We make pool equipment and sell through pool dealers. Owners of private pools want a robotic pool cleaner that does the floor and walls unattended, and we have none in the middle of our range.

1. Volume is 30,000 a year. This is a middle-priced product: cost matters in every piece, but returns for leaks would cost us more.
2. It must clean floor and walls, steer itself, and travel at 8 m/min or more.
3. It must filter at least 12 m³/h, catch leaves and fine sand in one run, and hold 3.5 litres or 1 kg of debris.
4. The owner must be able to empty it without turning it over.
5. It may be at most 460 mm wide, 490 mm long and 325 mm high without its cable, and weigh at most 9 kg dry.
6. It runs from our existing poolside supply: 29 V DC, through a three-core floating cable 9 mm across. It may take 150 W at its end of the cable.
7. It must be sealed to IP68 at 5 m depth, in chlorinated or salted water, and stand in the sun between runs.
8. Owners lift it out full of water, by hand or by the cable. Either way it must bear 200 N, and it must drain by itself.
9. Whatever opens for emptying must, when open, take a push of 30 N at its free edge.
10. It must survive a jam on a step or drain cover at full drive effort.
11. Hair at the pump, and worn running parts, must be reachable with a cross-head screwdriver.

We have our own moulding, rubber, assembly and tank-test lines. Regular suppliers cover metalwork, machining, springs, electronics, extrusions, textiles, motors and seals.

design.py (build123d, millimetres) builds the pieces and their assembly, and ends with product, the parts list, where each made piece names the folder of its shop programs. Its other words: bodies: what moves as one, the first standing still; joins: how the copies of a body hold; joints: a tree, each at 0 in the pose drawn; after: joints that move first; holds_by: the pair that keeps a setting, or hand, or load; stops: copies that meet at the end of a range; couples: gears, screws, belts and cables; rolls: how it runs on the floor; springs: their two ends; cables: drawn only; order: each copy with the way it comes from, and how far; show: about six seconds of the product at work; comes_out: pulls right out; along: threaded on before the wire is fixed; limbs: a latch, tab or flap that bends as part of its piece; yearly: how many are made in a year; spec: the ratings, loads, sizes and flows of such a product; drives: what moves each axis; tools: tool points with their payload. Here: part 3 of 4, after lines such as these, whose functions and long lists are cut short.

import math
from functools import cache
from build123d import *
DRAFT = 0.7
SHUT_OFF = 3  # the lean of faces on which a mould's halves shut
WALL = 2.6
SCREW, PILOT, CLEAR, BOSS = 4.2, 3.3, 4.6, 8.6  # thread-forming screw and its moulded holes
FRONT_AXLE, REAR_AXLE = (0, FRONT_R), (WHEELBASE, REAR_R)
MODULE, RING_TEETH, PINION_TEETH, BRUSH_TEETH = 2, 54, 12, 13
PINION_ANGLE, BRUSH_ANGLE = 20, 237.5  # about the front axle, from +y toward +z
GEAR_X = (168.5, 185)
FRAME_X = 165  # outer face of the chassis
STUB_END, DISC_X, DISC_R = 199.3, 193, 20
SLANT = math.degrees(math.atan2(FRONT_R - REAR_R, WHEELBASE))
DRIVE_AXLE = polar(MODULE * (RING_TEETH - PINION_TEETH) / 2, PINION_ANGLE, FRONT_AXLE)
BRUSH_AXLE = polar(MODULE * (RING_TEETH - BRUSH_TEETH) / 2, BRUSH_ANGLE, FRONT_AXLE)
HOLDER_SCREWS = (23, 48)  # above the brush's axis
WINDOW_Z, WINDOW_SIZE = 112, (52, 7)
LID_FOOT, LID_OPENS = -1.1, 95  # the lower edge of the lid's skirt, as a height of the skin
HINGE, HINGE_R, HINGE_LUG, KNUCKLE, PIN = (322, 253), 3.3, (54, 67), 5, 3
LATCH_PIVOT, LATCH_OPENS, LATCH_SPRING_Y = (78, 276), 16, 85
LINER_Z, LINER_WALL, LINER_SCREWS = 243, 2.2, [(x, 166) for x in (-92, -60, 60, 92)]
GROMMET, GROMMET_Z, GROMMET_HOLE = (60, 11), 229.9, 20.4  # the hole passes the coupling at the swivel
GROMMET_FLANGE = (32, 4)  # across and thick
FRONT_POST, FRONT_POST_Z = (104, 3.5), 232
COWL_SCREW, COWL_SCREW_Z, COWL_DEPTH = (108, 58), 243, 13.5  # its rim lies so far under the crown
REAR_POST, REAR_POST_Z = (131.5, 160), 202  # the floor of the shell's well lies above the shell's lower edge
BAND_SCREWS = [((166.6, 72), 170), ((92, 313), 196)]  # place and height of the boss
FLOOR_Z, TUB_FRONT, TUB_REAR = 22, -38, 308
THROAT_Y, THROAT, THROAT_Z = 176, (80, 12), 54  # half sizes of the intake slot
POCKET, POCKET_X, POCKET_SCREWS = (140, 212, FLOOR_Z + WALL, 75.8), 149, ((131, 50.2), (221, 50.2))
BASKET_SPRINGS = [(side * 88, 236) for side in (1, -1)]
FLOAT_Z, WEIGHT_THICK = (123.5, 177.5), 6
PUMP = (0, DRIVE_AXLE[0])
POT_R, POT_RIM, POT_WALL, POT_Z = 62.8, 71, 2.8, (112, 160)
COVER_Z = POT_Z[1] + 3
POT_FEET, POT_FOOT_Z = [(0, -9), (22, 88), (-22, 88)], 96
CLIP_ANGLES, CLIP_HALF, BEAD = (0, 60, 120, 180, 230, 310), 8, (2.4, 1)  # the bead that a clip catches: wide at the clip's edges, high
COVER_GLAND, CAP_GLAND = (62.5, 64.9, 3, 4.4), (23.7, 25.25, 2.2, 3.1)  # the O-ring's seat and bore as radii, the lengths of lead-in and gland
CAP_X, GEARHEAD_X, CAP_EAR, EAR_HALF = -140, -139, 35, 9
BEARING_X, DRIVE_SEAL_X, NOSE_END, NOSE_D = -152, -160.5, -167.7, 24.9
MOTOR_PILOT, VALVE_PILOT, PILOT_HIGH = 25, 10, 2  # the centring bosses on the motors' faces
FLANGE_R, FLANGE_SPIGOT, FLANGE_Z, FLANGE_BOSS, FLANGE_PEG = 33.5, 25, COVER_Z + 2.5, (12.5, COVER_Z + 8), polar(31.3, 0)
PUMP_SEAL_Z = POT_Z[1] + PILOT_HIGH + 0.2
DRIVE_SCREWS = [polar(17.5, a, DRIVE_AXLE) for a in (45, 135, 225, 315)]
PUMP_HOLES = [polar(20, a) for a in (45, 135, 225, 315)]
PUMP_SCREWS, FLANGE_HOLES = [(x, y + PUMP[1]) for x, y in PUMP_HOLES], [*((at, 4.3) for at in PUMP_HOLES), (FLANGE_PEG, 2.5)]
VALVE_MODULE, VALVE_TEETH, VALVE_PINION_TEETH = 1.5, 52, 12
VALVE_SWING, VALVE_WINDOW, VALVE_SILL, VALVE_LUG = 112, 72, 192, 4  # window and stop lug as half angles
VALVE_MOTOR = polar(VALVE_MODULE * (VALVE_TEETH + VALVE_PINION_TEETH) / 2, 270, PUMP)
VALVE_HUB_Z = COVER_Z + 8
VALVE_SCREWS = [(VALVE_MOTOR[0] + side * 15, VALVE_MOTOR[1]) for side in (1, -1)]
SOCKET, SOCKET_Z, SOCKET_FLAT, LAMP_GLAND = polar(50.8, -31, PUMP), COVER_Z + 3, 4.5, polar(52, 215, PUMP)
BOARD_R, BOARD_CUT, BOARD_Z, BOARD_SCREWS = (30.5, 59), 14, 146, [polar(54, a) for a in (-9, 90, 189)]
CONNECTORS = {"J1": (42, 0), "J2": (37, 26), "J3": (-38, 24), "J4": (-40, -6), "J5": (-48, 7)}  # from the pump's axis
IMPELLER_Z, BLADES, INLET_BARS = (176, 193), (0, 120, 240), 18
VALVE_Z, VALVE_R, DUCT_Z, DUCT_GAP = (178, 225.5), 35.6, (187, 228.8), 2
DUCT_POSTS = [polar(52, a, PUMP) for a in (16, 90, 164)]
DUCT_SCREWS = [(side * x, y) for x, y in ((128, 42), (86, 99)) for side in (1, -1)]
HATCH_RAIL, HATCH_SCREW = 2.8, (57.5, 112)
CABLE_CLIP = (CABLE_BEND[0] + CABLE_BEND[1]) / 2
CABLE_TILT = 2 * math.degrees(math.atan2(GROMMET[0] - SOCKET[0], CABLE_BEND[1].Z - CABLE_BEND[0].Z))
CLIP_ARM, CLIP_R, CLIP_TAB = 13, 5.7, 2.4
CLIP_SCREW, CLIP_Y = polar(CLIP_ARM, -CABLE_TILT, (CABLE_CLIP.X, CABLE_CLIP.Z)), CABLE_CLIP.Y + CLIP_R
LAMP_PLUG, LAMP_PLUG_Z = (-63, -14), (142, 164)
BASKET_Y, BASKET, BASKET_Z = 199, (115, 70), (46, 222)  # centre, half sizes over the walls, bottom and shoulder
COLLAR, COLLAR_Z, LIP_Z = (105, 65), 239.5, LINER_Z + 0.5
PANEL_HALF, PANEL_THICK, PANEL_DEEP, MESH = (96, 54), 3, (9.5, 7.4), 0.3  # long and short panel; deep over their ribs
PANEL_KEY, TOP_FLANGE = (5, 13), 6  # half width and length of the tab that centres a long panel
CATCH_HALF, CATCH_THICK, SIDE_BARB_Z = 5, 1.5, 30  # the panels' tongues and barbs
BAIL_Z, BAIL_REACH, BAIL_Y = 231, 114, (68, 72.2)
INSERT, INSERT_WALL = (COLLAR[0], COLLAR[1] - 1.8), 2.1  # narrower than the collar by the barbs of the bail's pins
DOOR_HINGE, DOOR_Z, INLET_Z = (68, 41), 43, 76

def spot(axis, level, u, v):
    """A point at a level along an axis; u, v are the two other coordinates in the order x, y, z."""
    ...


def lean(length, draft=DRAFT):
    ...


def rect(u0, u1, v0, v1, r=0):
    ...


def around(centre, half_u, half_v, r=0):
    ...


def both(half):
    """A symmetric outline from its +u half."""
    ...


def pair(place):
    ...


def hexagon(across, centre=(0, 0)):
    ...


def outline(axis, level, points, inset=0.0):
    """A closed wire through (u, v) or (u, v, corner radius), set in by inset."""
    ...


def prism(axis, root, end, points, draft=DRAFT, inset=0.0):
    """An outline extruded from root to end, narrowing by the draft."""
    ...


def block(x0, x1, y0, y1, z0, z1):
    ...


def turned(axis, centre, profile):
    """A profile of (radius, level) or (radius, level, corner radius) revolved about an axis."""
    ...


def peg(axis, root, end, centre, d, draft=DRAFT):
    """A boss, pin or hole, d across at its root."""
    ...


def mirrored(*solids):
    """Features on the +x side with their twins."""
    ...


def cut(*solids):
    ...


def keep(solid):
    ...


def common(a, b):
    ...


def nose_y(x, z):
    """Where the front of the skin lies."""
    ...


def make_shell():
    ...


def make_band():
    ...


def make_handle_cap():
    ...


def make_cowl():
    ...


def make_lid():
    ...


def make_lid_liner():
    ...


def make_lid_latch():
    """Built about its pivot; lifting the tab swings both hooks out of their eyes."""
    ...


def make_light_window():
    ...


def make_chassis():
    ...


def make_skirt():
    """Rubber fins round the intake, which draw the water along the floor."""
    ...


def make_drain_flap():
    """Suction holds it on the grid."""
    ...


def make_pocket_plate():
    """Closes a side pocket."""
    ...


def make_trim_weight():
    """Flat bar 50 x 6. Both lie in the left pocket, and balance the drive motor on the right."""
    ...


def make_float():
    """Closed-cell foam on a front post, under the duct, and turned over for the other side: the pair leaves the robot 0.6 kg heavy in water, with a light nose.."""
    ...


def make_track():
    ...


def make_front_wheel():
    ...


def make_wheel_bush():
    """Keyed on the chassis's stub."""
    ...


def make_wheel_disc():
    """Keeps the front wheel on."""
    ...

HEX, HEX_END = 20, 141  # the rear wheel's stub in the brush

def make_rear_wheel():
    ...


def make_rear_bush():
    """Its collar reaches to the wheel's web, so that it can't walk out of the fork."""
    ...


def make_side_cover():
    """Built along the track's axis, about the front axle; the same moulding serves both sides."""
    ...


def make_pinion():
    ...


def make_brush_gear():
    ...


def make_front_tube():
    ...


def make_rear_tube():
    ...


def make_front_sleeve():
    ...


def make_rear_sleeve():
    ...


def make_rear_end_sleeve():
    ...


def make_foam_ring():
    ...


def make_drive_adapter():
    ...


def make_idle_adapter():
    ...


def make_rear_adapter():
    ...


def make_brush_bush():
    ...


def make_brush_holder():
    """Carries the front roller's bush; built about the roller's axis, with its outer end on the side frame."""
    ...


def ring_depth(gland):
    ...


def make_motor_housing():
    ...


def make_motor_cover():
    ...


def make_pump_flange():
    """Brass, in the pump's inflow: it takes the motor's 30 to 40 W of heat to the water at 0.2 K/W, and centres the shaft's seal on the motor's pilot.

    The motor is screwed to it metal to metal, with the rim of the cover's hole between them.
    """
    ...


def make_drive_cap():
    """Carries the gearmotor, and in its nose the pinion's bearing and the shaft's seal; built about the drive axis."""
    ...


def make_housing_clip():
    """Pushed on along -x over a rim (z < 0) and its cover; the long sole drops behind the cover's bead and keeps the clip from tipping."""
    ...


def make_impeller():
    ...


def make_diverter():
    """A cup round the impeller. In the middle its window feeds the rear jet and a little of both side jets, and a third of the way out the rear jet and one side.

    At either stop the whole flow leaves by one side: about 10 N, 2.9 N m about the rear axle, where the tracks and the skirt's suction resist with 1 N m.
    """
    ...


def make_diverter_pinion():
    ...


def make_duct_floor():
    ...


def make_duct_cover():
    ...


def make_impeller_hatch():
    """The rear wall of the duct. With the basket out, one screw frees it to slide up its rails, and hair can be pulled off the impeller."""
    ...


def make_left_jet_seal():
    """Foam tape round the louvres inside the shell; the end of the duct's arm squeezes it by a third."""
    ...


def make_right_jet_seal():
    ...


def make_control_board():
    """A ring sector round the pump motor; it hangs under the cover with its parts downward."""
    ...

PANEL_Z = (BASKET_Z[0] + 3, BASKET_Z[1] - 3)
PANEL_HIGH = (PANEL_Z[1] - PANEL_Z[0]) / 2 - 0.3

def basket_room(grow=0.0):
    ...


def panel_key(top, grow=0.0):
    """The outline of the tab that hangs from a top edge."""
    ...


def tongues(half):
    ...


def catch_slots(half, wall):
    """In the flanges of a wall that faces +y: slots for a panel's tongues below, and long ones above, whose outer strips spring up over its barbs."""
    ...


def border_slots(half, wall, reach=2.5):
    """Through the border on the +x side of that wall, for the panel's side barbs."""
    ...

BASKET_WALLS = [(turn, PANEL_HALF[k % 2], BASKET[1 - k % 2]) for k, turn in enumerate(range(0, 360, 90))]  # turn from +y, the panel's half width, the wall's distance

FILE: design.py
@cache
def make_basket_frame():
    (a, b), (low, top) = BASKET, BASKET_Z
    hy, hz = DOOR_HINGE
    with BuildPart() as frame:
        add(prism("Z", low, top, around((0, 0), a, b, 3), 0))
        add([prism("Z", z, z + 3, around((0, 0), a + out, b + out, 3), 0) for z, out in ((low, 3), (top - 3, TOP_FLANGE))])
        add(prism("Z", top, COLLAR_Z, around((0, 0), *COLLAR, 5)))
        for turn, half, wall in BASKET_WALLS:  # borders of the panels' seats
            add([border.rotate(Axis.Z, turn) for border in mirrored(block(half + 0.3, half + 2.5, wall, wall + 3, low, top))])
        for side in (1, -1):  # the bail's pivots, the tabs of the long panels, and a finger rib at each corner
            add(peg("Y", side * (COLLAR[1] - 1), side * (BAIL_Y[0] - 0.4), (0, BAIL_Z), 12))
            add(prism("Y", side * b, side * (b + 3), panel_key(PANEL_Z[1]), 0))
            add(mirrored(prism("Y", side * b, side * (b + 2.5), [(u + a - 9.5, v + top) for u, v in both([(5, -8), (5, -10.4), (1.2, -10.4), (1.2, -27)])], 0)))
        cut(basket_room())
        add(mirrored(prism("X", a - 1.4, a + 3, [(hy - 4.5, low + 3), (hy - 4.5, hz - 4.5, 4.4), (hy + 4.5, hz - 4.5, 4.4), (hy + 4.5, low + 3)])))
        add(block(-9, 9, -b - 4.9, -b - 2, low, low + 3))  # the nib that the floor's latch catches
        for turn, half, wall in BASKET_WALLS:
            z0, z1 = PANEL_Z[0] + 7, PANEL_Z[1] - 7
            round_key = panel_key(PANEL_Z[1], 5)[1:2] if wall == b else []
            window = both([*round_key, *((u, z1) for u, *_ in round_key), (half - 7, z1, 2), (half - 7, z0, 2)])
            slots = [prism("Y", wall + 0.5, wall - 5, window), *catch_slots(half, wall), *mirrored(*border_slots(half, wall))]
            slots += [prism("Y", wall + 3, wall + 1, around((0, PANEL_Z[1] - 6), 1, 4, 0.9))] if round_key else []
            cut(*(slot.rotate(Axis.Z, turn) for slot in slots))
        for side in (1, -1):
            cut(peg("Y", side * (b + 1), side * (COLLAR[1] - 3), (0, BAIL_Z), 6, 0), peg("X", side * (a - 2), side * (a + 4), DOOR_HINGE, PIN, 0))
    return frame.part


def mesh_outline(half, keyed):
    """The filter medium of a panel, which runs round the notch for the tab."""
    top, side = PANEL_HIGH - 3, PANEL_KEY[0] + 3
    notch = [(side, PANEL_HIGH - PANEL_KEY[1] - 3, 6), (side, top, 0)] if keyed else []
    return both([*notch, (half - 3, top, 0), (half - 3, -top, 0)])


def catch(long, ramp):
    """A tongue or barb that stands out along +y from an edge at y = 0."""
    return prism("X", -CATCH_HALF, CATCH_HALF, [(-1, 0.05), (long - ramp, 0.05), (long, 1.05), (long, CATCH_THICK), (-1, CATCH_THICK)], 0)


def filter_panel(half, panes, deep, keyed=False):
    """A frame over its filter medium, ribbed both ways against the 3 kPa of a full filter. Four tongues hook in below; barbs snap in above and at both sides."""
    pitch = (2 * half - 10) / panes
    with BuildPart() as panel:
        with BuildSketch():
            Rectangle(2 * half, 2 * PANEL_HIGH)
            with GridLocations(pitch, PANEL_HIGH - 5, panes, 2):
                RectangleRounded(pitch - 3.4, PANEL_HIGH - 8.4, 2, mode=Mode.SUBTRACT)
            with Locations((0, PANEL_HIGH - 9)), GridLocations(pitch, 0, panes - 1, 1):
                Circle(8)
        extrude(amount=PANEL_THICK)
        if keyed:
            add(prism("Z", 0, PANEL_THICK, panel_key(PANEL_HIGH - 2, 5.5), 0))
        add(prism("Z", 0, MESH, mesh_outline(half, keyed), 0), mode=Mode.SUBTRACT)
        along = prism("X", -half, half, both([(PANEL_HIGH - 4, PANEL_THICK - 0.1), (45, deep)]), 0)
        across = prism("Y", -5, 5, both([(half - 3, PANEL_THICK - 0.1), (half - 22, deep - 0.1)]), 0)
        add([common(prism("Z", PANEL_THICK - 1, deep + 1, around((pitch * (k - panes / 2), 0), 1.6, PANEL_HIGH)), along) for k in range(1, panes)])
        add(common(prism("Z", PANEL_THICK - 1, deep + 1, around((0, 0), half, 1.6)), across))
        if keyed:
            cut(prism("Z", 0, deep, panel_key(PANEL_HIGH + 0.3, 0.3), -DRAFT))
        add([Pos(x, -PANEL_HIGH) * Rot(0, 0, 180) * catch(2.8, 0.5) for x in tongues(half)])
        add(mirrored(Pos(half / 2, PANEL_HIGH) * catch(1.6, 1.3), *(Pos(half, side * SIDE_BARB_Z) * Rot(0, 0, -90) * catch(0.9, 0.9) for side in (1, -1))))
    return panel.part


@cache
def make_long_panel():
    return filter_panel(PANEL_HALF[0], 4, PANEL_DEEP[0], True)


@cache
def make_short_panel():
    return filter_panel(PANEL_HALF[1], 3, PANEL_DEEP[1])


def make_fine_mesh():
    with BuildPart() as mesh:
        add(prism("Z", 0, MESH, mesh_outline(PANEL_HALF[0], True), 0))
    return mesh.part


@cache
def make_pleated_pack():
    half, folds = PANEL_HALF[1] - 9, 15
    crests = [(half * (k / folds - 1), -8 * (k % 2)) for k in range(2 * folds + 1)]
    with BuildPart() as pack:
        add(block(3 - PANEL_HALF[1], PANEL_HALF[1] - 3, 3 - PANEL_HIGH, PANEL_HIGH - 3, 0, MESH))
        add(prism("Y", 8 - PANEL_HIGH, PANEL_HIGH - 8, [(-half - 0.5, 0), (-half, -1.3), *((u, v - 1.3) for u, v in crests[1:-1]), (half, -1.3), (half + 0.5, 0)], 0))
        cut(prism("Y", 8.5 - PANEL_HIGH, PANEL_HIGH - 8.5, [(-half, 1), *crests, (half, 1)], 0))
    return pack.part


def insert_body(inset):
    return prism("Z", COLLAR_Z + 4, BASKET_Z[0] + 1 - 2 * bool(inset), around((0, 0), *INSERT, 6), 1.2, 2.9 + inset)


@cache
def make_coarse_insert():
    with BuildPart() as insert:
        add(insert_body(0))
        keep(block(-120, 120, -80, 80, 0, COLLAR_Z + 1))
        add(prism("Z", COLLAR_Z, LINER_Z - 0.3, around((0, 0), *COLLAR, 6), 0, 1.3))
        cut(insert_body(INSERT_WALL))
        rows = ((60, 134), (140, 214))
        cut(*(block(x - 2, x + 2, -80, 80, *z) for x in range(-84, 85, 8) for z in rows), *(block(side * 92, side * 110, y - 2, y + 2, *z) for y in range(-44, 45, 8) for z in rows for side in (1, -1)))
    return insert.part


def round_collar(rows):
    """A body round the basket's collar, from (z, inset) rows."""
    return Solid.make_loft([outline("Z", z, around((0, 0), *COLLAR, 5), inset) for z, inset in rows], ruled=True)


@cache
def make_basket_seal():
    """The basket's dark rim, stretched over its collar; the lid's liner bends the lip down by 0.5."""
    low = COLLAR_Z - 2
    with BuildPart() as seal:
        add(round_collar([(low, -0.8), (COLLAR_Z + 1, -0.8), (LIP_Z, -2.3)]))
        cut(round_collar([(low, 0.5), (COLLAR_Z, 0.5)]), round_collar([(COLLAR_Z, 1.1), (COLLAR_Z + 0.8, 1.1), (COLLAR_Z + 1.3, 0.1), (LIP_Z, -1.4)]))
    return seal.part


@cache
def make_basket_handle():
    """The bail, folded toward +x; built about its pivot."""
    inner, outer = BAIL_Y
    with BuildPart() as bail:
        for way in (8, -8):
            add(prism("Z", 0, way, [(-9, -outer), (BAIL_REACH, -outer, 9), (BAIL_REACH, outer, 9), (-9, outer), (-9, inner), (BAIL_REACH - 5.6, inner, 3), (BAIL_REACH - 5.6, -inner, 3), (-9, -inner)]))
        keep(prism("Y", -80, 80, [(-8.2, -8.2, 8.1), (130, -8.2), (130, 8.2), (-8.2, 8.2, 8.1)], 0))
        cut(peg("Y", -80, 80, (0, 0), 8.4, 0), *(block(32, BAIL_REACH - 10, side * (outer - 1), side * (outer + 1), z - 0.9, z + 0.9) for z in (-4, 0, 4) for side in (1, -1)))
    return bail.part


@cache
def make_handle_pin():
    """Split, so that its two barbs snap in behind the basket's collar."""
    with BuildPart() as pin:
        add(turned("Z", (0, 0), [(0, -12.1), (2.3, -12.1), (2.9, -11), (2.9, -5), (4, -5), (4, 0), (7.4, 0.05), (7.4, 1), (6.6, 1.8), (0, 1.9)]))
        add(common(turned("Z", (0, 0), [(0, -12.1), (2.4, -12.1), (3.5, -10.6), (3.5, -10.25), (0, -10.25)]), block(-4, 4, -2, 2, -13, 0)))
        cut(*(prism("Y", 0, way, rect(-0.85, 0.85, -13, -0.5), -DRAFT) for way in (5, -5)))
    return pin.part


INLET_Y, FLAP_PINS = THROAT_Y - BASKET_Y, [(x, THROAT_Y - BASKET_Y + 24.5) for x in (-45, 45)]
FLAP_MIDDLE, FLAP_SIZE, FLAP_CORNER, FLAP_HOLE, FLAP_THICK = (0, INLET_Y + 6), (2 * THROAT[0] + 14, 50), 4, 3.2, 2
INLET_BARS_X = (-42, 0, 42)  # under the flap, which sags 3 mm between them under the water of a full basket
FLAP_BARB_Z = INLET_Z + FLAP_THICK + 0.1
DOOR_LATCH, DOOR_LATCH_HALF, DOOR_LATCH_OPENS = (-BASKET[1] - 5.3, DOOR_Z - 15), 12, 6.5  # the root of the floor's latch


def latch_well():
    """The room round the floor latch's dropped root; it widens upward."""
    y, z = DOOR_LATCH
    return prism("Z", z + 1, 70, rect(-DOOR_LATCH_HALF - 0.3, DOOR_LATCH_HALF + 0.3, y - 3, y + 6.2), -SHUT_OFF)


def barb_window():
    """The way from below to the floor latch's barb; it widens downward."""
    y, z = DOOR_LATCH
    return prism("Z", BASKET_Z[0] + 3.4, z - 1, rect(-5.2, 5.2, y - 0.5, y + 2.2), -SHUT_OFF)


@cache
def make_basket_floor():
    (a, b), low = BASKET, DOOR_Z
    hy, hz = DOOR_HINGE
    top = BASKET_Z[0] - 0.05
    y, z = DOOR_LATCH
    inlet = around((0, INLET_Y), *THROAT, 2)
    with BuildPart() as door:
        add(prism("Z", low, top, both([(a + 3, -b - 3, 3), (a + 3, hy - 10), (a - 1.8, hy - 10), (a - 1.8, hy)]), 0))
        add(prism("Z", top, INLET_Z, inlet, inset=-WALL - 2.8))
        rim = around((0, 0), a, b, 3)  # a lip stands inside the frame's wall all round, and keeps the sand in
        add(prism("Z", low, top + 3, rim, inset=2).cut(prism("Z", low, top + 3, rim, -DRAFT, 3.8)))
        for x, v in FLAP_PINS:  # the flap is buttoned over two barbed pins
            add([peg("Z", top, INLET_Z, (x, v), 5.1, 0.55), peg("Z", INLET_Z, FLAP_BARB_Z + 2.5, (x, v), FLAP_HOLE - 0.1, 0)])
            add(common(turned("Z", (x, v), [(0, FLAP_BARB_Z), (2.2, FLAP_BARB_Z), (2.15, FLAP_BARB_Z + 0.6), (1.3, FLAP_BARB_Z + 2.2), (0, FLAP_BARB_Z + 2.2)]), block(x - 3, x + 3, v, v + 3, 0, 100)))
        add(mirrored(prism("X", a - 6, a - 1.8, [(hy - 4.4, low + 1), (hy - 4.4, hz - 4.4, 4.3), (hy + 4.4, hz - 4.4, 4.3), (hy + 4.4, top, 4.3), (hy - 1, top)], -DRAFT)))
        add([prism("Z", low, low - 3, around((0, v), 92, 0.8), 0) for v in (-50, 10, 55)])
        # the inlet sits on the throat's taper with 0.15 of play, behind a lead-in
        cut(prism("Z", low - 1, INLET_Z + 1, inlet, inset=-WALL - 0.3), prism("Z", low, low + 1.6, inlet, 40, -WALL - 1.5), *mirrored(peg("X", a - 7, a, DOOR_HINGE, PIN + 0.3, 0)))
        add([prism("Z", INLET_Z, INLET_Z - 10, around((x, INLET_Y), 1.2, THROAT[1] + WALL + 1)) for x in INLET_BARS_X])
        # the latch: a leaf that rises from a dropped root and hooks over the frame's nib
        leaf = [(y - 2.2, z), (y + 8.4, z), (y + 9.2, low + 1), *((y + 6.2 + lean(h - z - 1, SHUT_OFF), h) for h in (low + 1, z + 2.2)), (y + 0.3, z + 2.2), (y - 0.05, top + 19), (y - 1.65, top + 19)]
        add(common(prism("X", -20, 20, leaf, 0), prism("Z", z, 70, rect(-DOOR_LATCH_HALF, DOOR_LATCH_HALF, -90, -50))))
        add(prism("X", -5, 5, [(y - 0.5, top + 3.15), (y + 1.9, top + 3.15), (y + 1.9, top + 3.9), (y - 0.5, top + 8.2)], 0))
        cut(common(barb_window(), block(-9, 9, y + 0.3, y + 5, z - 1, z + 3)), common(latch_well(), block(-20, 20, y + 2, y + 9, low - 1, top + 1)))
    return door.part


def make_check_flap():
    """Lifts with the inflow and shuts the dirt in."""
    with BuildPart() as flap:
        with BuildSketch(Plane.XY.offset(INLET_Z)):
            with Locations(FLAP_MIDDLE):
                RectangleRounded(*FLAP_SIZE, FLAP_CORNER)
            with Locations(*FLAP_PINS):
                Circle(FLAP_HOLE / 2, mode=Mode.SUBTRACT)
        extrude(amount=FLAP_THICK)
    return flap.part


# ================================================================ Springs and bought parts
BASKET_SPRING, LATCH_SPRING = (10, 0.9, DOOR_Z - FLOOR_Z - WALL), (6, 0.6, LATCH_PIVOT[1] - WALL / 2 - LINER_Z - LINER_WALL)  # outside, wire, fitted length


def sleeve_of(outer, inner, length):
    with BuildPart() as ring:
        with BuildSketch():
            Circle(outer / 2)
            Circle(inner / 2, mode=Mode.SUBTRACT)
        extrude(amount=length)
    return ring.part


def make_basket_spring():
    outer, wire, length = BASKET_SPRING
    return sleeve_of(outer, outer - 2 * wire, length)


def make_latch_spring():
    outer, wire, length = LATCH_SPRING
    return sleeve_of(outer, outer - 2 * wire, length)


def pan_screw(d, length, head, high, point):
    with BuildPart() as screw:
        tip = [(0.1 * d, -length), (d / 2, 0.8 * d - length)] if point else [(0.39 * d, -length), (d / 2, 0.12 * d - length)]
        add(turned("Z", (0, 0), [(0, -length), *tip, (d / 2, 0), (head / 2, 0), (head / 2, 0.55 * high), (0.32 * head, high), (0, high)]))
        with BuildSketch(Plane.XY.offset(high)):
            Rectangle(0.55 * head, 0.12 * head)
            Rectangle(0.12 * head, 0.55 * head)
        extrude(amount=-0.5 * high, mode=Mode.SUBTRACT)
    return screw.part


def grooved_pin(length, start, end):
    r = PIN / 2 - 0.01
    return turned("Z", (0, 0), [(0, 0), (r - 0.3, 0), (r, 0.5), (r, start - 0.4), (r + 0.05, start), (r + 0.05, end), (r, end + 0.2), (r, length - 0.3), (r - 0.3, length), (0, length)])


def o_ring(bore, cord):
    return Torus((bore + cord) / 2, cord / 2)


def lip_seal(shaft, outer, high):
    """Twin-lip shaft seal, DIN 3760, standing on z = 0."""
    r, big = shaft / 2, outer / 2 + 0.08
    return turned("Z", (0, 0), [(r - 0.1, 0), (big, 0), (big, high), (big - 1.3, high), (big - 1.3, 1.5), (r + 1.6, 1.5), (r + 1.6, high - 1), (r - 0.1, high - 1), (r + 0.4, high / 2)])


def motor_shaft(d, inside, out, flat_from, tapped, flats=1):
    """Along +z from the motor's face."""
    with BuildPart() as shaft:
        add(turned("Z", (0, 0), [(0, -inside), (d / 2, -inside), (d / 2, out - 0.5), (d / 2 - 0.5, out), (0, out)]))
        cut(*(block(-d, d, 0.375 * d, d, flat_from, out + 1).rotate(Axis.Z, 360 * k / flats) for k in range(flats)))
        if tapped:
            cut(peg("Z", out, out - 9, (0, 0), 4, 0))
    return shaft.part

def motor_case(profile, bore, holes, thread, pilot_d=MOTOR_PILOT, pilot_high=PILOT_HIGH):
    """Below z = 0, its face, on which the pilot stands."""
    with BuildPart() as case:
        add(turned("Z", (0, 0), [(0, pilot_high), (pilot_d / 2, pilot_high), (pilot_d / 2, 0), *profile, (0, profile[-1][1])]))
        if holes[0][0] ** 2 + holes[0][1] ** 2 > profile[0][0] ** 2:
            add(prism("Z", 0, -5, around((0, 0), abs(holes[0][0]) + 3.5, 3.5, 3.4), 0))
        cut(peg("Z", pilot_high, -15, (0, 0), bore + 0.06, 0), *(peg("Z", 0, -7, at, thread, 0) for at in holes))
    return case.part


DRIVE_HOLES = [(z - DRIVE_AXLE[1], y - DRIVE_AXLE[0]) for y, z in DRIVE_SCREWS]
VALVE_HOLES = [(x - VALVE_MOTOR[0], 0) for x, _ in VALVE_SCREWS]


def make_pump_motor():
    return motor_case([(28.5, 0), (28.5, -8), (27.5, -8), (27.5, -70), (26, -70), (26, -77), (10, -77), (9, -80)], 8, PUMP_HOLES, 4)


def make_drive_motor():
    return motor_case([(21, 0), (21, -40), (19, -40), (19, -98), (7, -98), (6, -102)], 8, DRIVE_HOLES, 3)


def make_diverter_motor():
    return motor_case([(10, 0), (10, -16), (9.5, -16), (9.5, -42)], 4, VALVE_HOLES, 3, VALVE_PILOT, 1)


def make_socket():
    """Three-pole bulkhead socket with its own seal; a flat on its thread keeps it from turning."""
    with BuildPart() as socket:
        add(turned("Z", (0, 0), [(0, -11), (4.3, -11), (5, -10.3), (5, 0), (8.5, 0), (8.5, 2.5), (7, 2.5), (7, 10), (5, 10), (5, 3), (0, 3)]))
        cut(block(-5, 5, SOCKET_FLAT, 6, -11, 0))
    return socket.part


def make_socket_nut():
    """Hexagonal, with 9 mm of room all round its axis for a box spanner."""
    with BuildPart() as nut:
        add(prism("Z", 0, 3, hexagon(13), 0))
        cut(peg("Z", 0, 3, (0, 0), 10, 0))
    return nut.part


def make_plug():
    """The cable's moulded plug with its nut."""
    return turned("Z", (0, 0), [(0, 3), (4.95, 3), (4.95, 10), (7, 10), (7, 3), (9.8, 3), (9.8, 14), (7, 14.5), (6, 21), (0, 21)])


def make_grommet():
    """The cable's anchor, moulded onto its jacket. A pull bears with the flange under the cowl, which passes it to the handle; the bead above snaps through the hole."""
    r, (across, thick) = GROMMET_HOLE / 2, GROMMET_FLANGE
    return turned("Z", (0, 0), [(4.5, -thick), (across / 2 - 1, -thick), (across / 2, 1 - thick), (across / 2, 0), (r, 0), (r, WALL), (r + 0.8, WALL), (r + 0.8, WALL + 0.6), (7, WALL + 5), (5.5, WALL + 9), (4.5, WALL + 9)])


def make_cable_clip():
    """A P-clip round the z axis, as its screw draws it shut. It keeps the cable's bend off the duct and takes no pull."""
    with BuildPart() as clip:
        add([peg("Z", -4.5, 4.5, (0, 0), 2 * CLIP_R, 0), block(0, CLIP_ARM + 5, CLIP_R - CLIP_TAB, CLIP_R, -4.5, 4.5)])
        cut(peg("Z", -5, 5, (0, 0), 9, 0), peg("Y", 0, 7, (CLIP_ARM, 0), CLEAR, 0))
    return clip.part


def make_lamp_bung():
    return turned("Z", (0, 0), [(1.5, -5), (3.2, -5), (3.95, -3), (3.95, 0), (5.5, 0), (5.5, 2.5), (1.5, 2.5)])


def make_lamp():
    face = nose_y(0, WINDOW_Z)
    return block(-23, 23, face + 2.4, face + 8.5, WINDOW_Z - 1.6, WINDOW_Z + 1.6)


def make_desiccant():
    with BuildPart() as pouch:
        Box(14, 36, 40)
        fillet(pouch.edges(), 4)
    return pouch.part


# ================================================================ Where the copies stand
def facing(axis, level, at, way):
    """A place on an axis, with the piece's z pointing the given way along it."""
    return Location(Plane(spot(axis, level, *at), spot(axis, 0, 0, 1) if axis == "X" else (1, 0, 0), spot(axis, way, 0, 0)))


def on_axle(axle, turn=0.0):
    return Pos(0, *axle) * Rot(turn, 0, 0)


SIDES = (Rot(0, 0, 180), Rot(0, 0, 0))  # right, left: keys stay on top
FLIPS = (Rot(0, 180, 0), Rot(0, 0, 0))  # right, left: keys stay behind
BRUSH_TURN = BRUSH_ANGLE - 180 + (-BRUSH_ANGLE % (360 / RING_TEETH)) * RING_TEETH / BRUSH_TEETH
TRACK_AXIS = on_axle(FRONT_AXLE, -SLANT)
FRONT_BRUSH, REAR_BRUSH = on_axle(BRUSH_AXLE, BRUSH_TURN), on_axle(REAR_AXLE, -SLANT)
PINION = on_axle(DRIVE_AXLE, PINION_ANGLE) * SIDES[0]
IN_BASKET = Pos(0, BASKET_Y, 0)
POCKET_MIDDLE = (sum(POCKET[:2]) / 2, (FLOOR_Z + WALL + POCKET[3]) / 2)
LONG_SEATS = [IN_BASKET * Rot(0, 0, a) * Pos(0, -BASKET[1], sum(PANEL_Z) / 2) * Rot(90, 0, 0) for a in (0, 180)]
SHORT_SEATS = [IN_BASKET * Rot(0, 0, a) * Pos(0, -BASKET[0], sum(PANEL_Z) / 2) * Rot(90, 0, 0) for a in (-90, 90)]
RIM_CLIPS = [Pos(*PUMP, POT_Z[1]) * Rot(0, 0, a) * Pos(POT_RIM, 0, 0) for a in CLIP_ANGLES]
CAP_CLIPS = [on_axle(DRIVE_AXLE, a) * Pos(CAP_X, 0, CAP_EAR) * Rot(0, -90, 0) for a in (0, 180)]
BOARD = Pos(*PUMP, BOARD_Z + 1.6) * Rot(0, 180, 0)
BONDED_SEAL = 1  # thickness of the steel ring
DRIVE_SHAFT = GEAR_X[1] - 4 + GEARHEAD_X
RIGHT_LEFT = (-1, 1)

if __name__ == "__main__":
    screw, board_screw = pan_screw(SCREW, 13, 8, 3.5, True), pan_screw(2.9, 9.5, 5.5, 2.4, True)
    long_screw = pan_screw(SCREW, 16, 8, 3.5, True)
    m4, long_m4 = (pan_screw(4, length, 8, 3.1, False) for length in (10, 12))
    m3, long_m3 = (pan_screw(3, length, 5.6, 2.4, False) for length in (8, 10))
    washer4, washer3 = sleeve_of(9, 4.1, BONDED_SEAL), sleeve_of(7, 3.1, BONDED_SEAL)
    big_seal, weight, basket_spring, foam_ring, mesh = lip_seal(8, 19, 7), make_trim_weight(), make_basket_spring(), make_foam_ring(), make_fine_mesh()
    hinge_pin, floor_pin = grooved_pin(24, 8, 16), grooved_pin(10, 6, 9.3)
    assembly = Compound(children=[
        Pos() * make_chassis(),  # Chassis-1
        Pos() * make_shell(),  # Shell-1
        Pos() * make_band(),  # Band-1
        Pos() * make_handle_cap(),  # Handle cap-1
        Pos() * make_cowl(),  # Cowl-1
        Pos() * make_light_window(),  # Light window-1
        Pos() * make_lamp(),  # Lamp-1
        Pos(*GROMMET, GROMMET_Z) * make_grommet(),  # Grommet-1
        Pos() * make_lid(),  # Lid-1
        Pos() * make_lid_liner(),  # Lid liner-1
        Pos(0, *LATCH_PIVOT) * make_lid_latch(),  # Lid latch-1
        Pos(0, LATCH_SPRING_Y, LINER_Z + LINER_WALL) * make_latch_spring(),  # Latch spring-1
        *[facing("X", s * (sum(HINGE_LUG) / 2 - 12), HINGE, s) * hinge_pin for s in RIGHT_LEFT],  # Hinge pin
        *[facing("Z", LINER_Z, at, -1) * screw for at in LINER_SCREWS],  # Liner screw
        *[facing("Z", FRONT_POST_Z - WALL, at, -1) * long_screw for at in pair(FRONT_POST)],  # Handle screw
        *[facing("Z", COWL_SCREW_Z - WALL, at, -1) * long_screw for at in pair(COWL_SCREW)],  # Cowl screw
        *[facing("Z", REAR_POST_Z + WALL, at, 1) * screw for at in pair(REAR_POST)],  # Shell screw
        *[facing("Z", z + WALL, at, 1) * screw for place, z in BAND_SCREWS for at in pair(place)],  # Band screw
        *[Pos(*at, sum(FLOAT_Z) / 2) * flip * make_float() for at, flip in zip(pair(FRONT_POST), FLIPS[::-1])],  # Float
        Pos() * make_skirt(),  # Skirt-1
        Pos() * make_drain_flap(),  # Drain flap-1
        *[Pos(*at, FLOOR_Z + WALL) * basket_spring for at in BASKET_SPRINGS],  # Basket spring
        *[Pos(POCKET_X + (k + 0.5) * WEIGHT_THICK, POCKET_MIDDLE[0], FLOOR_Z + WALL + 25.4) * weight for k in range(2)],  # Trim weight
        *[on_axle(POCKET_MIDDLE) * side * make_pocket_plate() for side in SIDES],  # Pocket plate
        *[facing("X", s * (FRAME_X + 12.2), at, s) * screw for s in RIGHT_LEFT for at in POCKET_SCREWS],  # Pocket screw
        *[TRACK_AXIS * flip * TRACK_AXIS.inverse() * make_track() for flip in FLIPS],  # Track
        *[on_axle(FRONT_AXLE, turn) * side * make_front_wheel() for side, turn in zip(SIDES, (0, -2 * SLANT))],  # Front wheel
        *[on_axle(FRONT_AXLE) * side * make_wheel_bush() for side in SIDES],  # Wheel bush
        *[on_axle(FRONT_AXLE) * side * make_wheel_disc() for side in SIDES],  # Wheel disc
        *[facing("X", s * (DISC_X + 2.4), FRONT_AXLE, s) * long_screw for s in RIGHT_LEFT],  # Disc screw
        *[TRACK_AXIS * flip * make_side_cover() for flip in FLIPS],  # Side cover
        *[REAR_BRUSH * flip * make_rear_wheel() for flip in FLIPS],  # Rear wheel
        *[on_axle(REAR_AXLE) * flip * make_rear_bush() for flip in FLIPS],  # Rear bush
        *[facing("X", s * (HEX_END + WALL), REAR_AXLE, s) * long_screw for s in RIGHT_LEFT],  # Rear wheel screw
        REAR_BRUSH * make_rear_tube(),  # Rear tube-1
        *[REAR_BRUSH * flip * make_rear_adapter() for flip in FLIPS],  # Rear adapter
        on_axle(REAR_AXLE) * make_rear_sleeve(),  # Rear sleeve-1
        *[on_axle(REAR_AXLE) * flip * make_rear_end_sleeve() for flip in FLIPS],  # Rear end sleeve
        *[on_axle(REAR_AXLE) * side * foam_ring for side in SIDES],  # Foam ring
        FRONT_BRUSH * make_front_tube(),  # Front tube-1
        on_axle(BRUSH_AXLE) * make_front_sleeve(),  # Front sleeve-1
        FRONT_BRUSH * SIDES[0] * make_drive_adapter(),  # Drive adapter-1
        FRONT_BRUSH * make_idle_adapter(),  # Idle adapter-1
        FRONT_BRUSH * SIDES[0] * make_brush_gear(),  # Brush gear-1
        facing("X", -GEAR_X[1], BRUSH_AXLE, -1) * screw,  # Brush gear screw-1
        *[on_axle(BRUSH_AXLE) * side * make_brush_bush() for side in SIDES],  # Brush bush
        *[on_axle(BRUSH_AXLE) * side * make_brush_holder() for side in SIDES],  # Brush holder
        *[facing("X", s * FRAME_X, (BRUSH_AXLE[0], BRUSH_AXLE[1] + up), s) * screw for s in RIGHT_LEFT for up in HOLDER_SCREWS],  # Holder screw
        Pos() * make_motor_housing(),  # Motor housing-1
        Pos() * make_motor_cover(),  # Motor cover-1
        on_axle(DRIVE_AXLE) * make_drive_cap(),  # Drive cap-1
        *[place * make_housing_clip() for place in RIM_CLIPS + CAP_CLIPS],  # Housing clip
        Pos(*PUMP, POT_Z[1] - ring_depth(COVER_GLAND)) * o_ring(124, 3),  # Cover O-ring-1
        facing("X", CAP_X + ring_depth(CAP_GLAND), DRIVE_AXLE, -1) * o_ring(47, 2),  # Cap O-ring-1
        *[facing("Z", POT_FOOT_Z - WALL, at, -1) * long_screw for at in POT_FEET],  # Unit screw
        facing("X", GEARHEAD_X, DRIVE_AXLE, -1) * make_drive_motor(),  # Drive motor-1
        PINION * Pos(-GEARHEAD_X, 0, 0) * Rot(0, 90, 0) * Rot(0, 0, 90) * motor_shaft(8, 14.9, DRIVE_SHAFT, GEAR_X[0] + GEARHEAD_X, True, 4),  # Drive shaft-1
        facing("X", BEARING_X, DRIVE_AXLE, -1) * sleeve_of(22, 13.1, 7),  # Bearing outer ring-1
        facing("X", BEARING_X, DRIVE_AXLE, -1) * sleeve_of(12.5, 8, 7),  # Bearing inner ring-1
        facing("X", DRIVE_SEAL_X, DRIVE_AXLE, -1) * big_seal,  # Shaft seal-1
        *[facing("X", CAP_X - 3, at, -1) * washer3 for at in DRIVE_SCREWS],  # Small sealing washer
        *[facing("X", CAP_X - 3 - BONDED_SEAL, at, -1) * long_m3 for at in DRIVE_SCREWS],  # Drive motor screw
        PINION * make_pinion(),  # Pinion-1
        facing("X", 2 - GEAR_X[1], DRIVE_AXLE, -1) * m4,  # Shaft screw-1
        Pos(*PUMP, POT_Z[1]) * make_pump_motor(),  # Pump motor-1
        Pos(*PUMP, POT_Z[1]) * motor_shaft(8, 14.9, 30, 16, True),  # Pump shaft-1
        Pos(*PUMP, 0) * make_pump_flange(),  # Pump flange-1
        Pos(*PUMP, COVER_Z - 0.75) * o_ring(54, 2),  # Flange O-ring-1
        Pos(*PUMP, PUMP_SEAL_Z) * big_seal,  # Shaft seal-2
        *[Pos(*at, FLANGE_Z) * washer4 for at in PUMP_SCREWS],  # Sealing washer
        *[Pos(*at, FLANGE_Z + BONDED_SEAL) * long_m4 for at in PUMP_SCREWS],  # Pump screw
        Pos(*PUMP, 0) * make_impeller(),  # Impeller-1
        Pos(*PUMP, IMPELLER_Z[1]) * m4,  # Shaft screw-2
        Pos(*VALVE_MOTOR, POT_Z[1]) * make_diverter_motor(),  # Diverter motor-1
        Pos(*VALVE_MOTOR, POT_Z[1]) * motor_shaft(4, 14.9, 22.5, VALVE_HUB_Z - POT_Z[1], False, 2),  # Diverter shaft-1
        Pos(*VALVE_MOTOR, COVER_Z) * lip_seal(4, 12, 6),  # Small shaft seal-1
        *[Pos(*at, COVER_Z) * washer3 for at in VALVE_SCREWS],  # Small sealing washer
        *[Pos(*at, COVER_Z + BONDED_SEAL) * m3 for at in VALVE_SCREWS],  # Gearmotor screw
        Pos(*VALVE_MOTOR, 0) * make_diverter_pinion(),  # Diverter pinion-1
        Pos(*PUMP, 0) * make_diverter(),  # Diverter-1
        Pos() * make_duct_floor(),  # Duct floor-1
        Pos() * make_duct_cover(),  # Duct cover-1
        *[Pos(*at, DUCT_Z[0] + 2.5) * screw for at in DUCT_POSTS],  # Duct floor screw
        *[Pos(*at, DUCT_Z[0] + 5) * screw for at in DUCT_SCREWS],  # Duct cover screw
        Pos() * make_impeller_hatch(),  # Impeller hatch-1
        Pos(*HATCH_SCREW, DUCT_Z[0] + 5) * screw,  # Hatch screw-1
        Pos() * make_right_jet_seal(),  # Right jet seal-1
        Pos() * make_left_jet_seal(),  # Left jet seal-1
        BOARD * make_control_board(),  # Control board-1
        *[facing("Z", BOARD_Z, (u, v + PUMP[1]), -1) * board_screw for u, v in BOARD_SCREWS],  # Board screw
        Pos(*SOCKET, SOCKET_Z) * make_socket(),  # Socket-1
        Pos(*SOCKET, POT_Z[1] - 3) * make_socket_nut(),  # Socket nut-1
        Pos(*SOCKET, SOCKET_Z) * make_plug(),  # Plug-1
        Pos(CABLE_CLIP) * Rot(0, CABLE_TILT, 0) * make_cable_clip(),  # Cable clip-1
        facing("Y", CLIP_Y - CLIP_TAB, CLIP_SCREW, -1) * screw,  # Clip screw-1
        Pos(*LAMP_GLAND, COVER_Z) * make_lamp_bung(),  # Lamp bung-1
        Pos(*LAMP_PLUG, LAMP_PLUG_Z[0]) * sleeve_of(8, 3, LAMP_PLUG_Z[1] - LAMP_PLUG_Z[0]),  # Lamp connector-1
        Pos(47, DRIVE_AXLE[0], 77.8) * make_desiccant(),  # Desiccant-1
        IN_BASKET * make_basket_frame(),  # Basket frame-1
        *[seat * make_long_panel() for seat in LONG_SEATS],  # Long panel
        *[seat * mesh for seat in LONG_SEATS],  # Fine mesh
        *[seat * make_short_panel() for seat in SHORT_SEATS],  # Short panel
        *[seat * make_pleated_pack() for seat in SHORT_SEATS],  # Pleated pack
        IN_BASKET * make_coarse_insert(),  # Coarse insert-1
        IN_BASKET * make_basket_seal(),  # Basket seal-1
        Pos(0, BASKET_Y, BAIL_Z) * make_basket_handle(),  # Basket handle-1
        *[facing("Y", BASKET_Y + s * (BAIL_Y[1] + 0.4), (0, BAIL_Z), s) * make_handle_pin() for s in RIGHT_LEFT],  # Handle pin
        IN_BASKET * make_basket_floor(),  # Basket floor-1
        IN_BASKET * make_check_flap(),  # Check flap-1
        *[facing("X", s * (BASKET[0] - 7), (BASKET_Y + DOOR_HINGE[0], DOOR_HINGE[1]), s) * floor_pin for s in RIGHT_LEFT],  # Floor pin
    ])


# ================================================================ Product
NAVY, BLUE_GREY, GREY, DARK, WHITE, BLACK = "#141b2b plastic", "#6f9db8 plastic", "#7d8286 plastic", "#2c3340 plastic", "#f2f2f0 plastic", "#1b1c1e plastic"
ACETAL = "acetal (POM)"
MADE = {
    "Chassis": ("PP", NAVY), "Shell": ("ASA", NAVY), "Band": ("ASA", BLUE_GREY), "Handle cap": ("ASA", NAVY), "Cowl": ("ASA", NAVY), "Light window": ("PC", "clear"),
    "Lid": ("ASA", NAVY), "Lid liner": ("ASA", NAVY), "Lid latch": (ACETAL, NAVY), "Latch spring": ("stainless steel 304", "stainless steel"),
    "Float": ("foam", "white foam"), "Skirt": ("rubber EPDM", "black rubber"), "Drain flap": ("rubber EPDM", "black rubber"),
    "Basket spring": ("stainless steel 304", "stainless steel"), "Trim weight": ("stainless steel 316", "stainless steel"), "Pocket plate": ("PP", NAVY),
    "Track": ("TPU", GREY), "Front wheel": (ACETAL, DARK), "Wheel bush": ("HDPE", WHITE), "Wheel disc": (ACETAL, DARK), "Side cover": ("ASA", DARK),
    "Rear wheel": (ACETAL, DARK), "Rear bush": ("HDPE", WHITE), "Rear tube": ("PVC", GREY), "Rear adapter": (ACETAL, "#56646f plastic"),
    "Rear sleeve": ("rubber EPDM", "#2a2b2d rubber"), "Rear end sleeve": ("rubber EPDM", "#2a2b2d rubber"), "Foam ring": ("foam", "white foam"),
    "Front tube": ("PVC", GREY), "Front sleeve": ("rubber EPDM", "#2a2b2d rubber"), "Drive adapter": (ACETAL, "#56646f plastic"), "Idle adapter": (ACETAL, "#56646f plastic"),
    "Brush gear": (ACETAL, WHITE), "Brush bush": ("HDPE", WHITE), "Brush holder": (ACETAL, "#465866 plastic"),
    "Motor housing": ("PP-GF30", BLACK), "Motor cover": ("PP-GF30", BLACK), "Drive cap": ("PP-GF30", BLACK), "Housing clip": (ACETAL, WHITE), "Pinion": (ACETAL, WHITE),
    "Impeller": ("PP-GF30", BLACK), "Diverter pinion": (ACETAL, WHITE), "Diverter": (ACETAL, GREY), "Duct floor": ("PP", BLACK), "Duct cover": ("PP", BLACK), "Impeller hatch": ("PP", BLACK),
    "Pump flange": ("brass CW617N", "brass"), "Control board": ("FR4", "green plastic"),
    "Basket frame": ("PP", WHITE), "Long panel": ("PP", BLACK), "Fine mesh": ("fabric", "#dfe2e6 fabric"), "Short panel": ("PP", BLACK), "Coarse insert": ("PP", BLACK),
    "Basket seal": ("rubber EPDM", "black rubber"), "Basket handle": ("PP", WHITE), "Handle pin": (ACETAL, WHITE), "Basket floor": ("PP", WHITE), "Check flap": ("silicone", "#d8d8d8 rubber"),
}
STANDARD = {
    "TAPPING 4.2x13": ("Liner screw", "Shell screw", "Band screw", "Pocket screw", "Brush gear screw", "Holder screw", "Duct floor screw", "Duct cover screw", "Hatch screw", "Clip screw"),
    "TAPPING 4.2x16": ("Handle screw", "Cowl screw", "Disc screw", "Rear wheel screw", "Unit screw"), "TAPPING 2.9x9.5": ("Board screw",),
    "ISO7045 M4x10": ("Shaft screw",), "ISO7045 M4x12": ("Pump screw",), "ISO7045 M3x8": ("Gearmotor screw",), "ISO7045 M3x10": ("Drive motor screw",),  # these come with a locking patch on the thread
}
DRIVE_UNIT = "geared brushed DC motor 42 mm, 24 V 30 W, 36:1, 110 rpm, 1.8 N m"
PUMP_UNIT = "brushed DC motor 57 mm with two ball bearings and a thermal switch, 24 V 110 W, 2800 rpm, 0.28 N m"
VALVE_UNIT = "geared brushed DC motor 20 mm with a two-channel Hall encoder, 24 V 2 W, 150:1, 45 rpm, 0.15 N m"
JET_SEAL = "self-adhesive closed-cell foam tape 3 x 5, cut to length"
CONNECTOR = "waterproof connector, 3 poles, 30 V 10 A, IP68"


def tapped(holes, d, pitch, top=0, deep=7):
    return [{"male": False, "d": d, "pitch": pitch, "from": [*at, top], "to": [*at, top - deep]} for at in holes]


def unit(name, material, finish, grams, **more):
    return {"bought": name, "material": material, "finish": finish, "grams": grams, **more}


def copies(name, count, first=1):
    return [f"{name}-{k}" for k in range(first, first + count)]


def put(names, way=None, travel=40, **more):
    step = {"put": names if isinstance(names, list) else [names], **more}
    return {**step, "from": way, "travel": travel} if way else step


def both_sides(name, travel=40, count=1):
    """The right copies go in from the right, the left ones from the left."""
    return [put(copies(name, count, 1 + k * count), [s, 0, 0], travel) for k, s in enumerate(RIGHT_LEFT)]


def hooked_in(name, seat):
    """A panel's tongues go down into their slots, and then its top swings in."""
    foot = Plane(seat * Pos(0, -PANEL_HIGH - 1, CATCH_THICK / 2))
    return put(name, path=[[0, 0, 3], list(foot.z_dir * 20)], turn={"at": list(foot.origin), "axis": list(foot.x_dir), "angle": 3})


def across(name, moves, axle, **more):
    return {"name": name, "type": "hinge", "on": "frame", "moves": moves, "at": [0, *axle], "axis": [1, 0, 0], **more}


def upright(name, moves, at, **more):
    return {"name": name, "type": "hinge", "on": "frame", "moves": moves, "at": [*at, VALVE_Z[0]], "axis": [0, 0, 1], **more}


def lead(d, colour, *points):
    return {"d": d, "finish": f"{colour} rubber", "through": [["frame", list(at), list(way)] for at, way in points]}


def twin(d, *points):
    """A red and a black core side by side; each point gives place, way, and half the step from the red to the black."""
    return [lead(d, colour, *((tuple(Vector(at) + Vector(half) * side), way) for at, way, half in points)) for side, colour in ((-1, "red"), (1, "black"))]


def in_pot(u, v, z):
    return u + PUMP[0], v + PUMP[1], z


def on_board(connector, high, aside=0):
    u, v = CONNECTORS[connector]
    return in_pot(u + aside, v, BOARD_Z - high)


UP, DOWN, RIGHT, LEFT, AHEAD, BACK = [0, 0, 1], [0, 0, -1], [-1, 0, 0], [1, 0, 0], [0, -1, 0], [0, 1, 0]
BASKET_LIFT = 250
LID_OPEN = {"latch": LATCH_OPENS, "lid": LID_OPENS}

product = {
    "name": "Robotic pool cleaner",
    "yearly": 30000,
    "pieces": {
        **{name: {"folder": name.lower().replace(" ", "_"), "material": material, "finish": finish} for name, (material, finish) in MADE.items()},
        **{name: {"bought": size, "material": "stainless steel 316", "finish": "stainless steel"} for size, names in STANDARD.items() for name in names},
        "Sealing washer": unit("bonded seal M4, a stainless ring with an NBR lip", "stainless steel 316", "stainless steel", 0.3),
        "Small sealing washer": unit("bonded seal M3, a stainless ring with an NBR lip", "stainless steel 316", "stainless steel", 0.2),
        "Bearing outer ring": {"bought": "BEARING 608"}, "Bearing inner ring": {"bought": "BEARING 608"}, "Flange O-ring": {"bought": "ORING 54x2", "material": "rubber NBR"},
        "Right jet seal": unit(JET_SEAL, "foam", "black foam", 0.4), "Left jet seal": unit(JET_SEAL, "foam", "black foam", 0.4),
        "Cover O-ring": {"bought": "ORING 124x3", "material": "rubber NBR"}, "Cap O-ring": {"bought": "ORING 47x2", "material": "rubber NBR"},
        "Shaft seal": unit("twin-lip shaft seal 8 x 19 x 7, NBR with a stainless spring", "rubber NBR", "black rubber", 3),
        "Small shaft seal": unit("twin-lip shaft seal 4 x 12 x 6, NBR with a stainless spring", "rubber NBR", "black rubber", 1),
        "Drive motor": unit(DRIVE_UNIT, "steel", "zinc steel", 620, threads=tapped(DRIVE_HOLES, 3, 0.5)),
        "Drive shaft": unit(DRIVE_UNIT, "stainless steel 316", "stainless steel", 21, threads=tapped([(0, 0)], 4, 0.7, DRIVE_SHAFT, 9)),
        "Pump motor": unit(PUMP_UNIT, "steel", "zinc steel", 900, threads=tapped(PUMP_HOLES, 4, 0.7)),
        "Pump shaft": unit(PUMP_UNIT, "stainless steel 316", "stainless steel", 17, threads=tapped([(0, 0)], 4, 0.7, 30, 9)),
        "Diverter motor": unit(VALVE_UNIT, "steel", "zinc steel", 55, threads=tapped(VALVE_HOLES, 3, 0.5, deep=5)),
        "Diverter shaft": unit(VALVE_UNIT, "stainless steel 316", "stainless steel", 4),
        "Socket": unit(f"bulkhead socket of a {CONNECTOR}", "PA6-GF30", BLACK, 8, threads=[{"male": True, "d": 10, "pitch": 1, "from": [0, 0, -11], "to": [0, 0, -2]},
                                                                                         {"male": True, "d": 14, "pitch": 1, "from": [0, 0, 10], "to": [0, 0, 2.5]}]),
        "Socket nut": unit("thin hexagon nut M10 x 1, 13 across flats, for a bulkhead socket", "brass C360", "brass", 1.7, threads=tapped([(0, 0)], 10, 1, 3, 3)),
        "Plug": unit(f"keyed cable plug with nut of a {CONNECTOR}", "PA6-GF30", BLACK, 14, threads=tapped([(0, 0)], 14, 1, 10)),
        "Grommet": unit("strain relief grommet, moulded onto the 9 mm supply cable, for a pull of 300 N", "TPU", "black rubber", 6),
        "Cable clip": unit("P-clip for a 9 mm cable", "PP", BLACK, 0.6),
        "Lamp connector": unit("in-line waterproof connector, 2 poles, keyed, IP68, mated", "PVC", BLACK, 1.5),
        "Hinge pin": unit("centre-grooved pin ISO 8742 3 x 24", "stainless steel 316", "stainless steel", 1.3),
        "Floor pin": unit("half-length grooved pin ISO 8745 3 x 10", "stainless steel 316", "stainless steel", 0.55),
        "Lamp bung": unit("sealing bung for a 3 mm lead", "rubber NBR", "black rubber", 1),
        "Lamp": unit("potted LED bar, blue, 24 V 0.3 W, IP68", "PC", "#cfe6ff plastic", 3),
        "Desiccant": unit("silica gel pouch 15 g", "felt", "#c9a66b fabric", 16),
        "Pleated pack": unit("pleated polyester filter medium, 50 micrometres, 102 x 163", "fabric", "white fabric", 14),
    },
    "bodies": {
        "frame": ["Chassis-1"],
        "pinion": ["Drive shaft-1", "Bearing inner ring-1", "Pinion-1", "Shaft screw-1"],
        "right wheel": ["Front wheel-1"],
        "left wheel": ["Front wheel-2"],
        "front brush": ["Front tube-1", "Front sleeve-1", "Drive adapter-1", "Idle adapter-1", "Brush gear-1", "Brush gear screw-1"],
        "rear brush": ["Rear tube-1", "Rear sleeve-1", *(c for name in ("Rear end sleeve", "Foam ring", "Rear adapter", "Rear wheel", "Rear wheel screw") for c in copies(name, 2))],
        "impeller": ["Pump shaft-1", "Impeller-1", "Shaft screw-2"],
        "diverter": ["Diverter-1"],
        "diverter pinion": ["Diverter shaft-1", "Diverter pinion-1"],
        "lid": ["Lid-1", "Lid liner-1", *copies("Liner screw", 4), "Latch spring-1"],
        "latch": ["Lid latch-1"],
        "basket": ["Basket frame-1", "Coarse insert-1", "Basket seal-1", *(c for name in ("Long panel", "Fine mesh", "Short panel", "Pleated pack", "Handle pin", "Floor pin") for c in copies(name, 2))],
        "bail": ["Basket handle-1"],
        "basket floor": ["Basket floor-1", "Check flap-1"],
    },
    "joins": [
        ["Light window-1", "Shell-1", "glue"], ["Lamp-1", "Light window-1", "glue"], ["Grommet-1", "Cowl-1", "snap"],
        ["Skirt-1", "Chassis-1", "snap"], ["Drain flap-1", "Chassis-1", "snap"], ["Desiccant-1", "Motor housing-1", "rests"],  # behind its fence
        ["Shaft seal-1", "Drive cap-1", "press"], ["Shaft seal-2", "Pump flange-1", "press"], ["Small shaft seal-1", "Motor cover-1", "press"], ["Lamp bung-1", "Motor cover-1", "press"],
        ["Bearing outer ring-1", "Drive cap-1", "press"], ["Bearing inner ring-1", "Drive shaft-1", "press"], ["Right jet seal-1", "Shell-1", "glue"], ["Left jet seal-1", "Shell-1", "glue"],
        ["Cover O-ring-1", "Motor cover-1", "press"],  # stretched onto the cover's spigot, then squeezed a fifth by the housing
        *([clip, "Motor cover-1", "snap"] for clip in copies("Housing clip", len(RIM_CLIPS))),
        *([clip, "Drive cap-1", "snap"] for clip in copies("Housing clip", 2, len(RIM_CLIPS) + 1)),
        ["Diverter pinion-1", "Diverter shaft-1", "press"], ["Front sleeve-1", "Front tube-1", "press"], ["Rear sleeve-1", "Rear tube-1", "press"],
        ["Coarse insert-1", "Basket frame-1", "rests"], ["Basket seal-1", "Basket frame-1", "press"], ["Check flap-1", "Basket floor-1", "snap"],
        *([f"{name}-{k}", other, how] for k in (1, 2) for name, other, how in (
            ("Basket spring", "Chassis-1", "press"),
            ("Side cover", "Chassis-1", "snap"), ("Float", "Chassis-1", "press"), ("Hinge pin", "Band-1", "press"), ("Rear end sleeve", "Rear tube-1", "press"), ("Foam ring", "Rear tube-1", "press"),
            ("Long panel", "Basket frame-1", "snap"), ("Short panel", "Basket frame-1", "snap"), ("Long panel", f"Fine mesh-{k}", "overmould"),
            ("Handle pin", "Basket frame-1", "snap"), ("Floor pin", "Basket frame-1", "press"))),
    ],
    "joints": [
        across("drive", "pinion", DRIVE_AXLE), across("right wheel", "right wheel", FRONT_AXLE), across("left wheel", "left wheel", FRONT_AXLE),
        across("front brush", "front brush", BRUSH_AXLE), across("rear brush", "rear brush", REAR_AXLE),
        upright("impeller", "impeller", PUMP), upright("diverter", "diverter", PUMP, range=[-VALVE_SWING, VALVE_SWING]), upright("diverter pinion", "diverter pinion", VALVE_MOTOR),
        across("lid", "lid", HINGE, axis=[-1, 0, 0], range=[0, LID_OPENS], after={"latch": LATCH_OPENS}, holds_by=["Lid latch-1", "Cowl-1"]),
        across("latch", "latch", LATCH_PIVOT, on="lid", axis=[-1, 0, 0], range=[0, LATCH_OPENS]),
        # A hand lifts the basket; at work it stands on its seats and springs, with its rim's lip against the shut lid's liner
        {"name": "basket", "type": "slide", "on": "frame", "moves": "basket", "at": [0, BASKET_Y, BASKET_Z[0]], "axis": UP, "range": [0, BASKET_LIFT], "comes_out": True, "after": LID_OPEN, "holds_by": "hand"},
        {"name": "bail", "type": "hinge", "on": "basket", "moves": "bail", "at": [0, BASKET_Y, BAIL_Z], "axis": AHEAD, "range": [0, 180], "after": LID_OPEN, "holds_by": "hand"},
        across("basket floor", "basket floor", (BASKET_Y + DOOR_HINGE[0], DOOR_HINGE[1]), on="basket", range=[0, 90], after={**LID_OPEN, "basket": BASKET_LIFT, "floor latch": DOOR_LATCH_OPENS},
               holds_by=["Basket floor-1", "Basket frame-1"]),
    ],
    "limbs": [{"name": "floor latch", "of": "Basket floor-1", "box": [[-DOOR_LATCH_HALF - 1, DOOR_LATCH[0] - 3, DOOR_LATCH[1] + 3], [DOOR_LATCH_HALF + 1, DOOR_LATCH[0] + 2.1, 68]],
               "at": [0, BASKET_Y + DOOR_LATCH[0] - 0.9, DOOR_LATCH[1] + 3], "axis": [1, 0, 0], "range": [0, DOOR_LATCH_OPENS]}],
    "stops": [{"joint": "lid", "at": LID_OPENS, "between": ["Lid-1", "Band-1"]}, {"joint": "latch", "at": 0, "between": ["Lid latch-1", "Lid-1"]},
              {"joint": "latch", "at": LATCH_OPENS, "between": ["Lid latch-1", "Lid-1"]}, {"joint": "basket", "at": 0, "between": ["Basket floor-1", "Chassis-1"]},
              *({"joint": "diverter", "at": s * VALVE_SWING, "between": ["Diverter-1", "Duct floor-1"]} for s in RIGHT_LEFT)],  # the controller finds one at each start, and counts from there
    "couples": [
        {"follows": "right wheel", "drive": "drive", "ratio": PINION_TEETH / RING_TEETH, "between": ["Front wheel-1", "Pinion-1"]},
        {"follows": "front brush", "drive": "right wheel", "ratio": RING_TEETH / BRUSH_TEETH, "between": ["Brush gear-1", "Front wheel-1"]},
        {"follows": "rear brush", "drive": "right wheel", "between": ["Rear wheel-1", "Front wheel-1"], "belt": "Track-1"},
        {"follows": "left wheel", "drive": "rear brush", "between": ["Front wheel-2", "Rear wheel-2"], "belt": "Track-2"},
        {"follows": "diverter pinion", "drive": "diverter", "ratio": -VALVE_TEETH / VALVE_PINION_TEETH, "between": ["Diverter pinion-1", "Diverter-1"]},
    ],
    "rolls": {"along": AHEAD, "wheels": [["rear brush", "Foam ring-1", "Foam ring-2"]], "driven_by": "rear brush"},
    "springs": [{"copy": "Latch spring-1", "from": ["lid", [0, LATCH_SPRING_Y, LINER_Z + LINER_WALL]], "to": ["latch", [0, LATCH_SPRING_Y, LATCH_PIVOT[1] - WALL / 2]]}],

    "drives": [
        {"joint": "drive", "by": ["Drive motor-1", "Drive shaft-1"], "rated": 1.8, "peak": 2.8, "speed": 660, "brake": False},
        {"joint": "impeller", "by": ["Pump motor-1", "Pump shaft-1"], "rated": 0.28, "peak": 0.5, "speed": 16800, "brake": False},
        {"joint": "diverter", "by": ["Diverter motor-1", "Diverter shaft-1"], "rated": 0.6, "peak": 1.2, "speed": 60, "brake": False},
    ],
    # The payload is what the basket catches
    "tools": [{"on": "Basket floor-1", "at": [0, BASKET_Y, DOOR_Z + 40], "payload_kg": 1}],
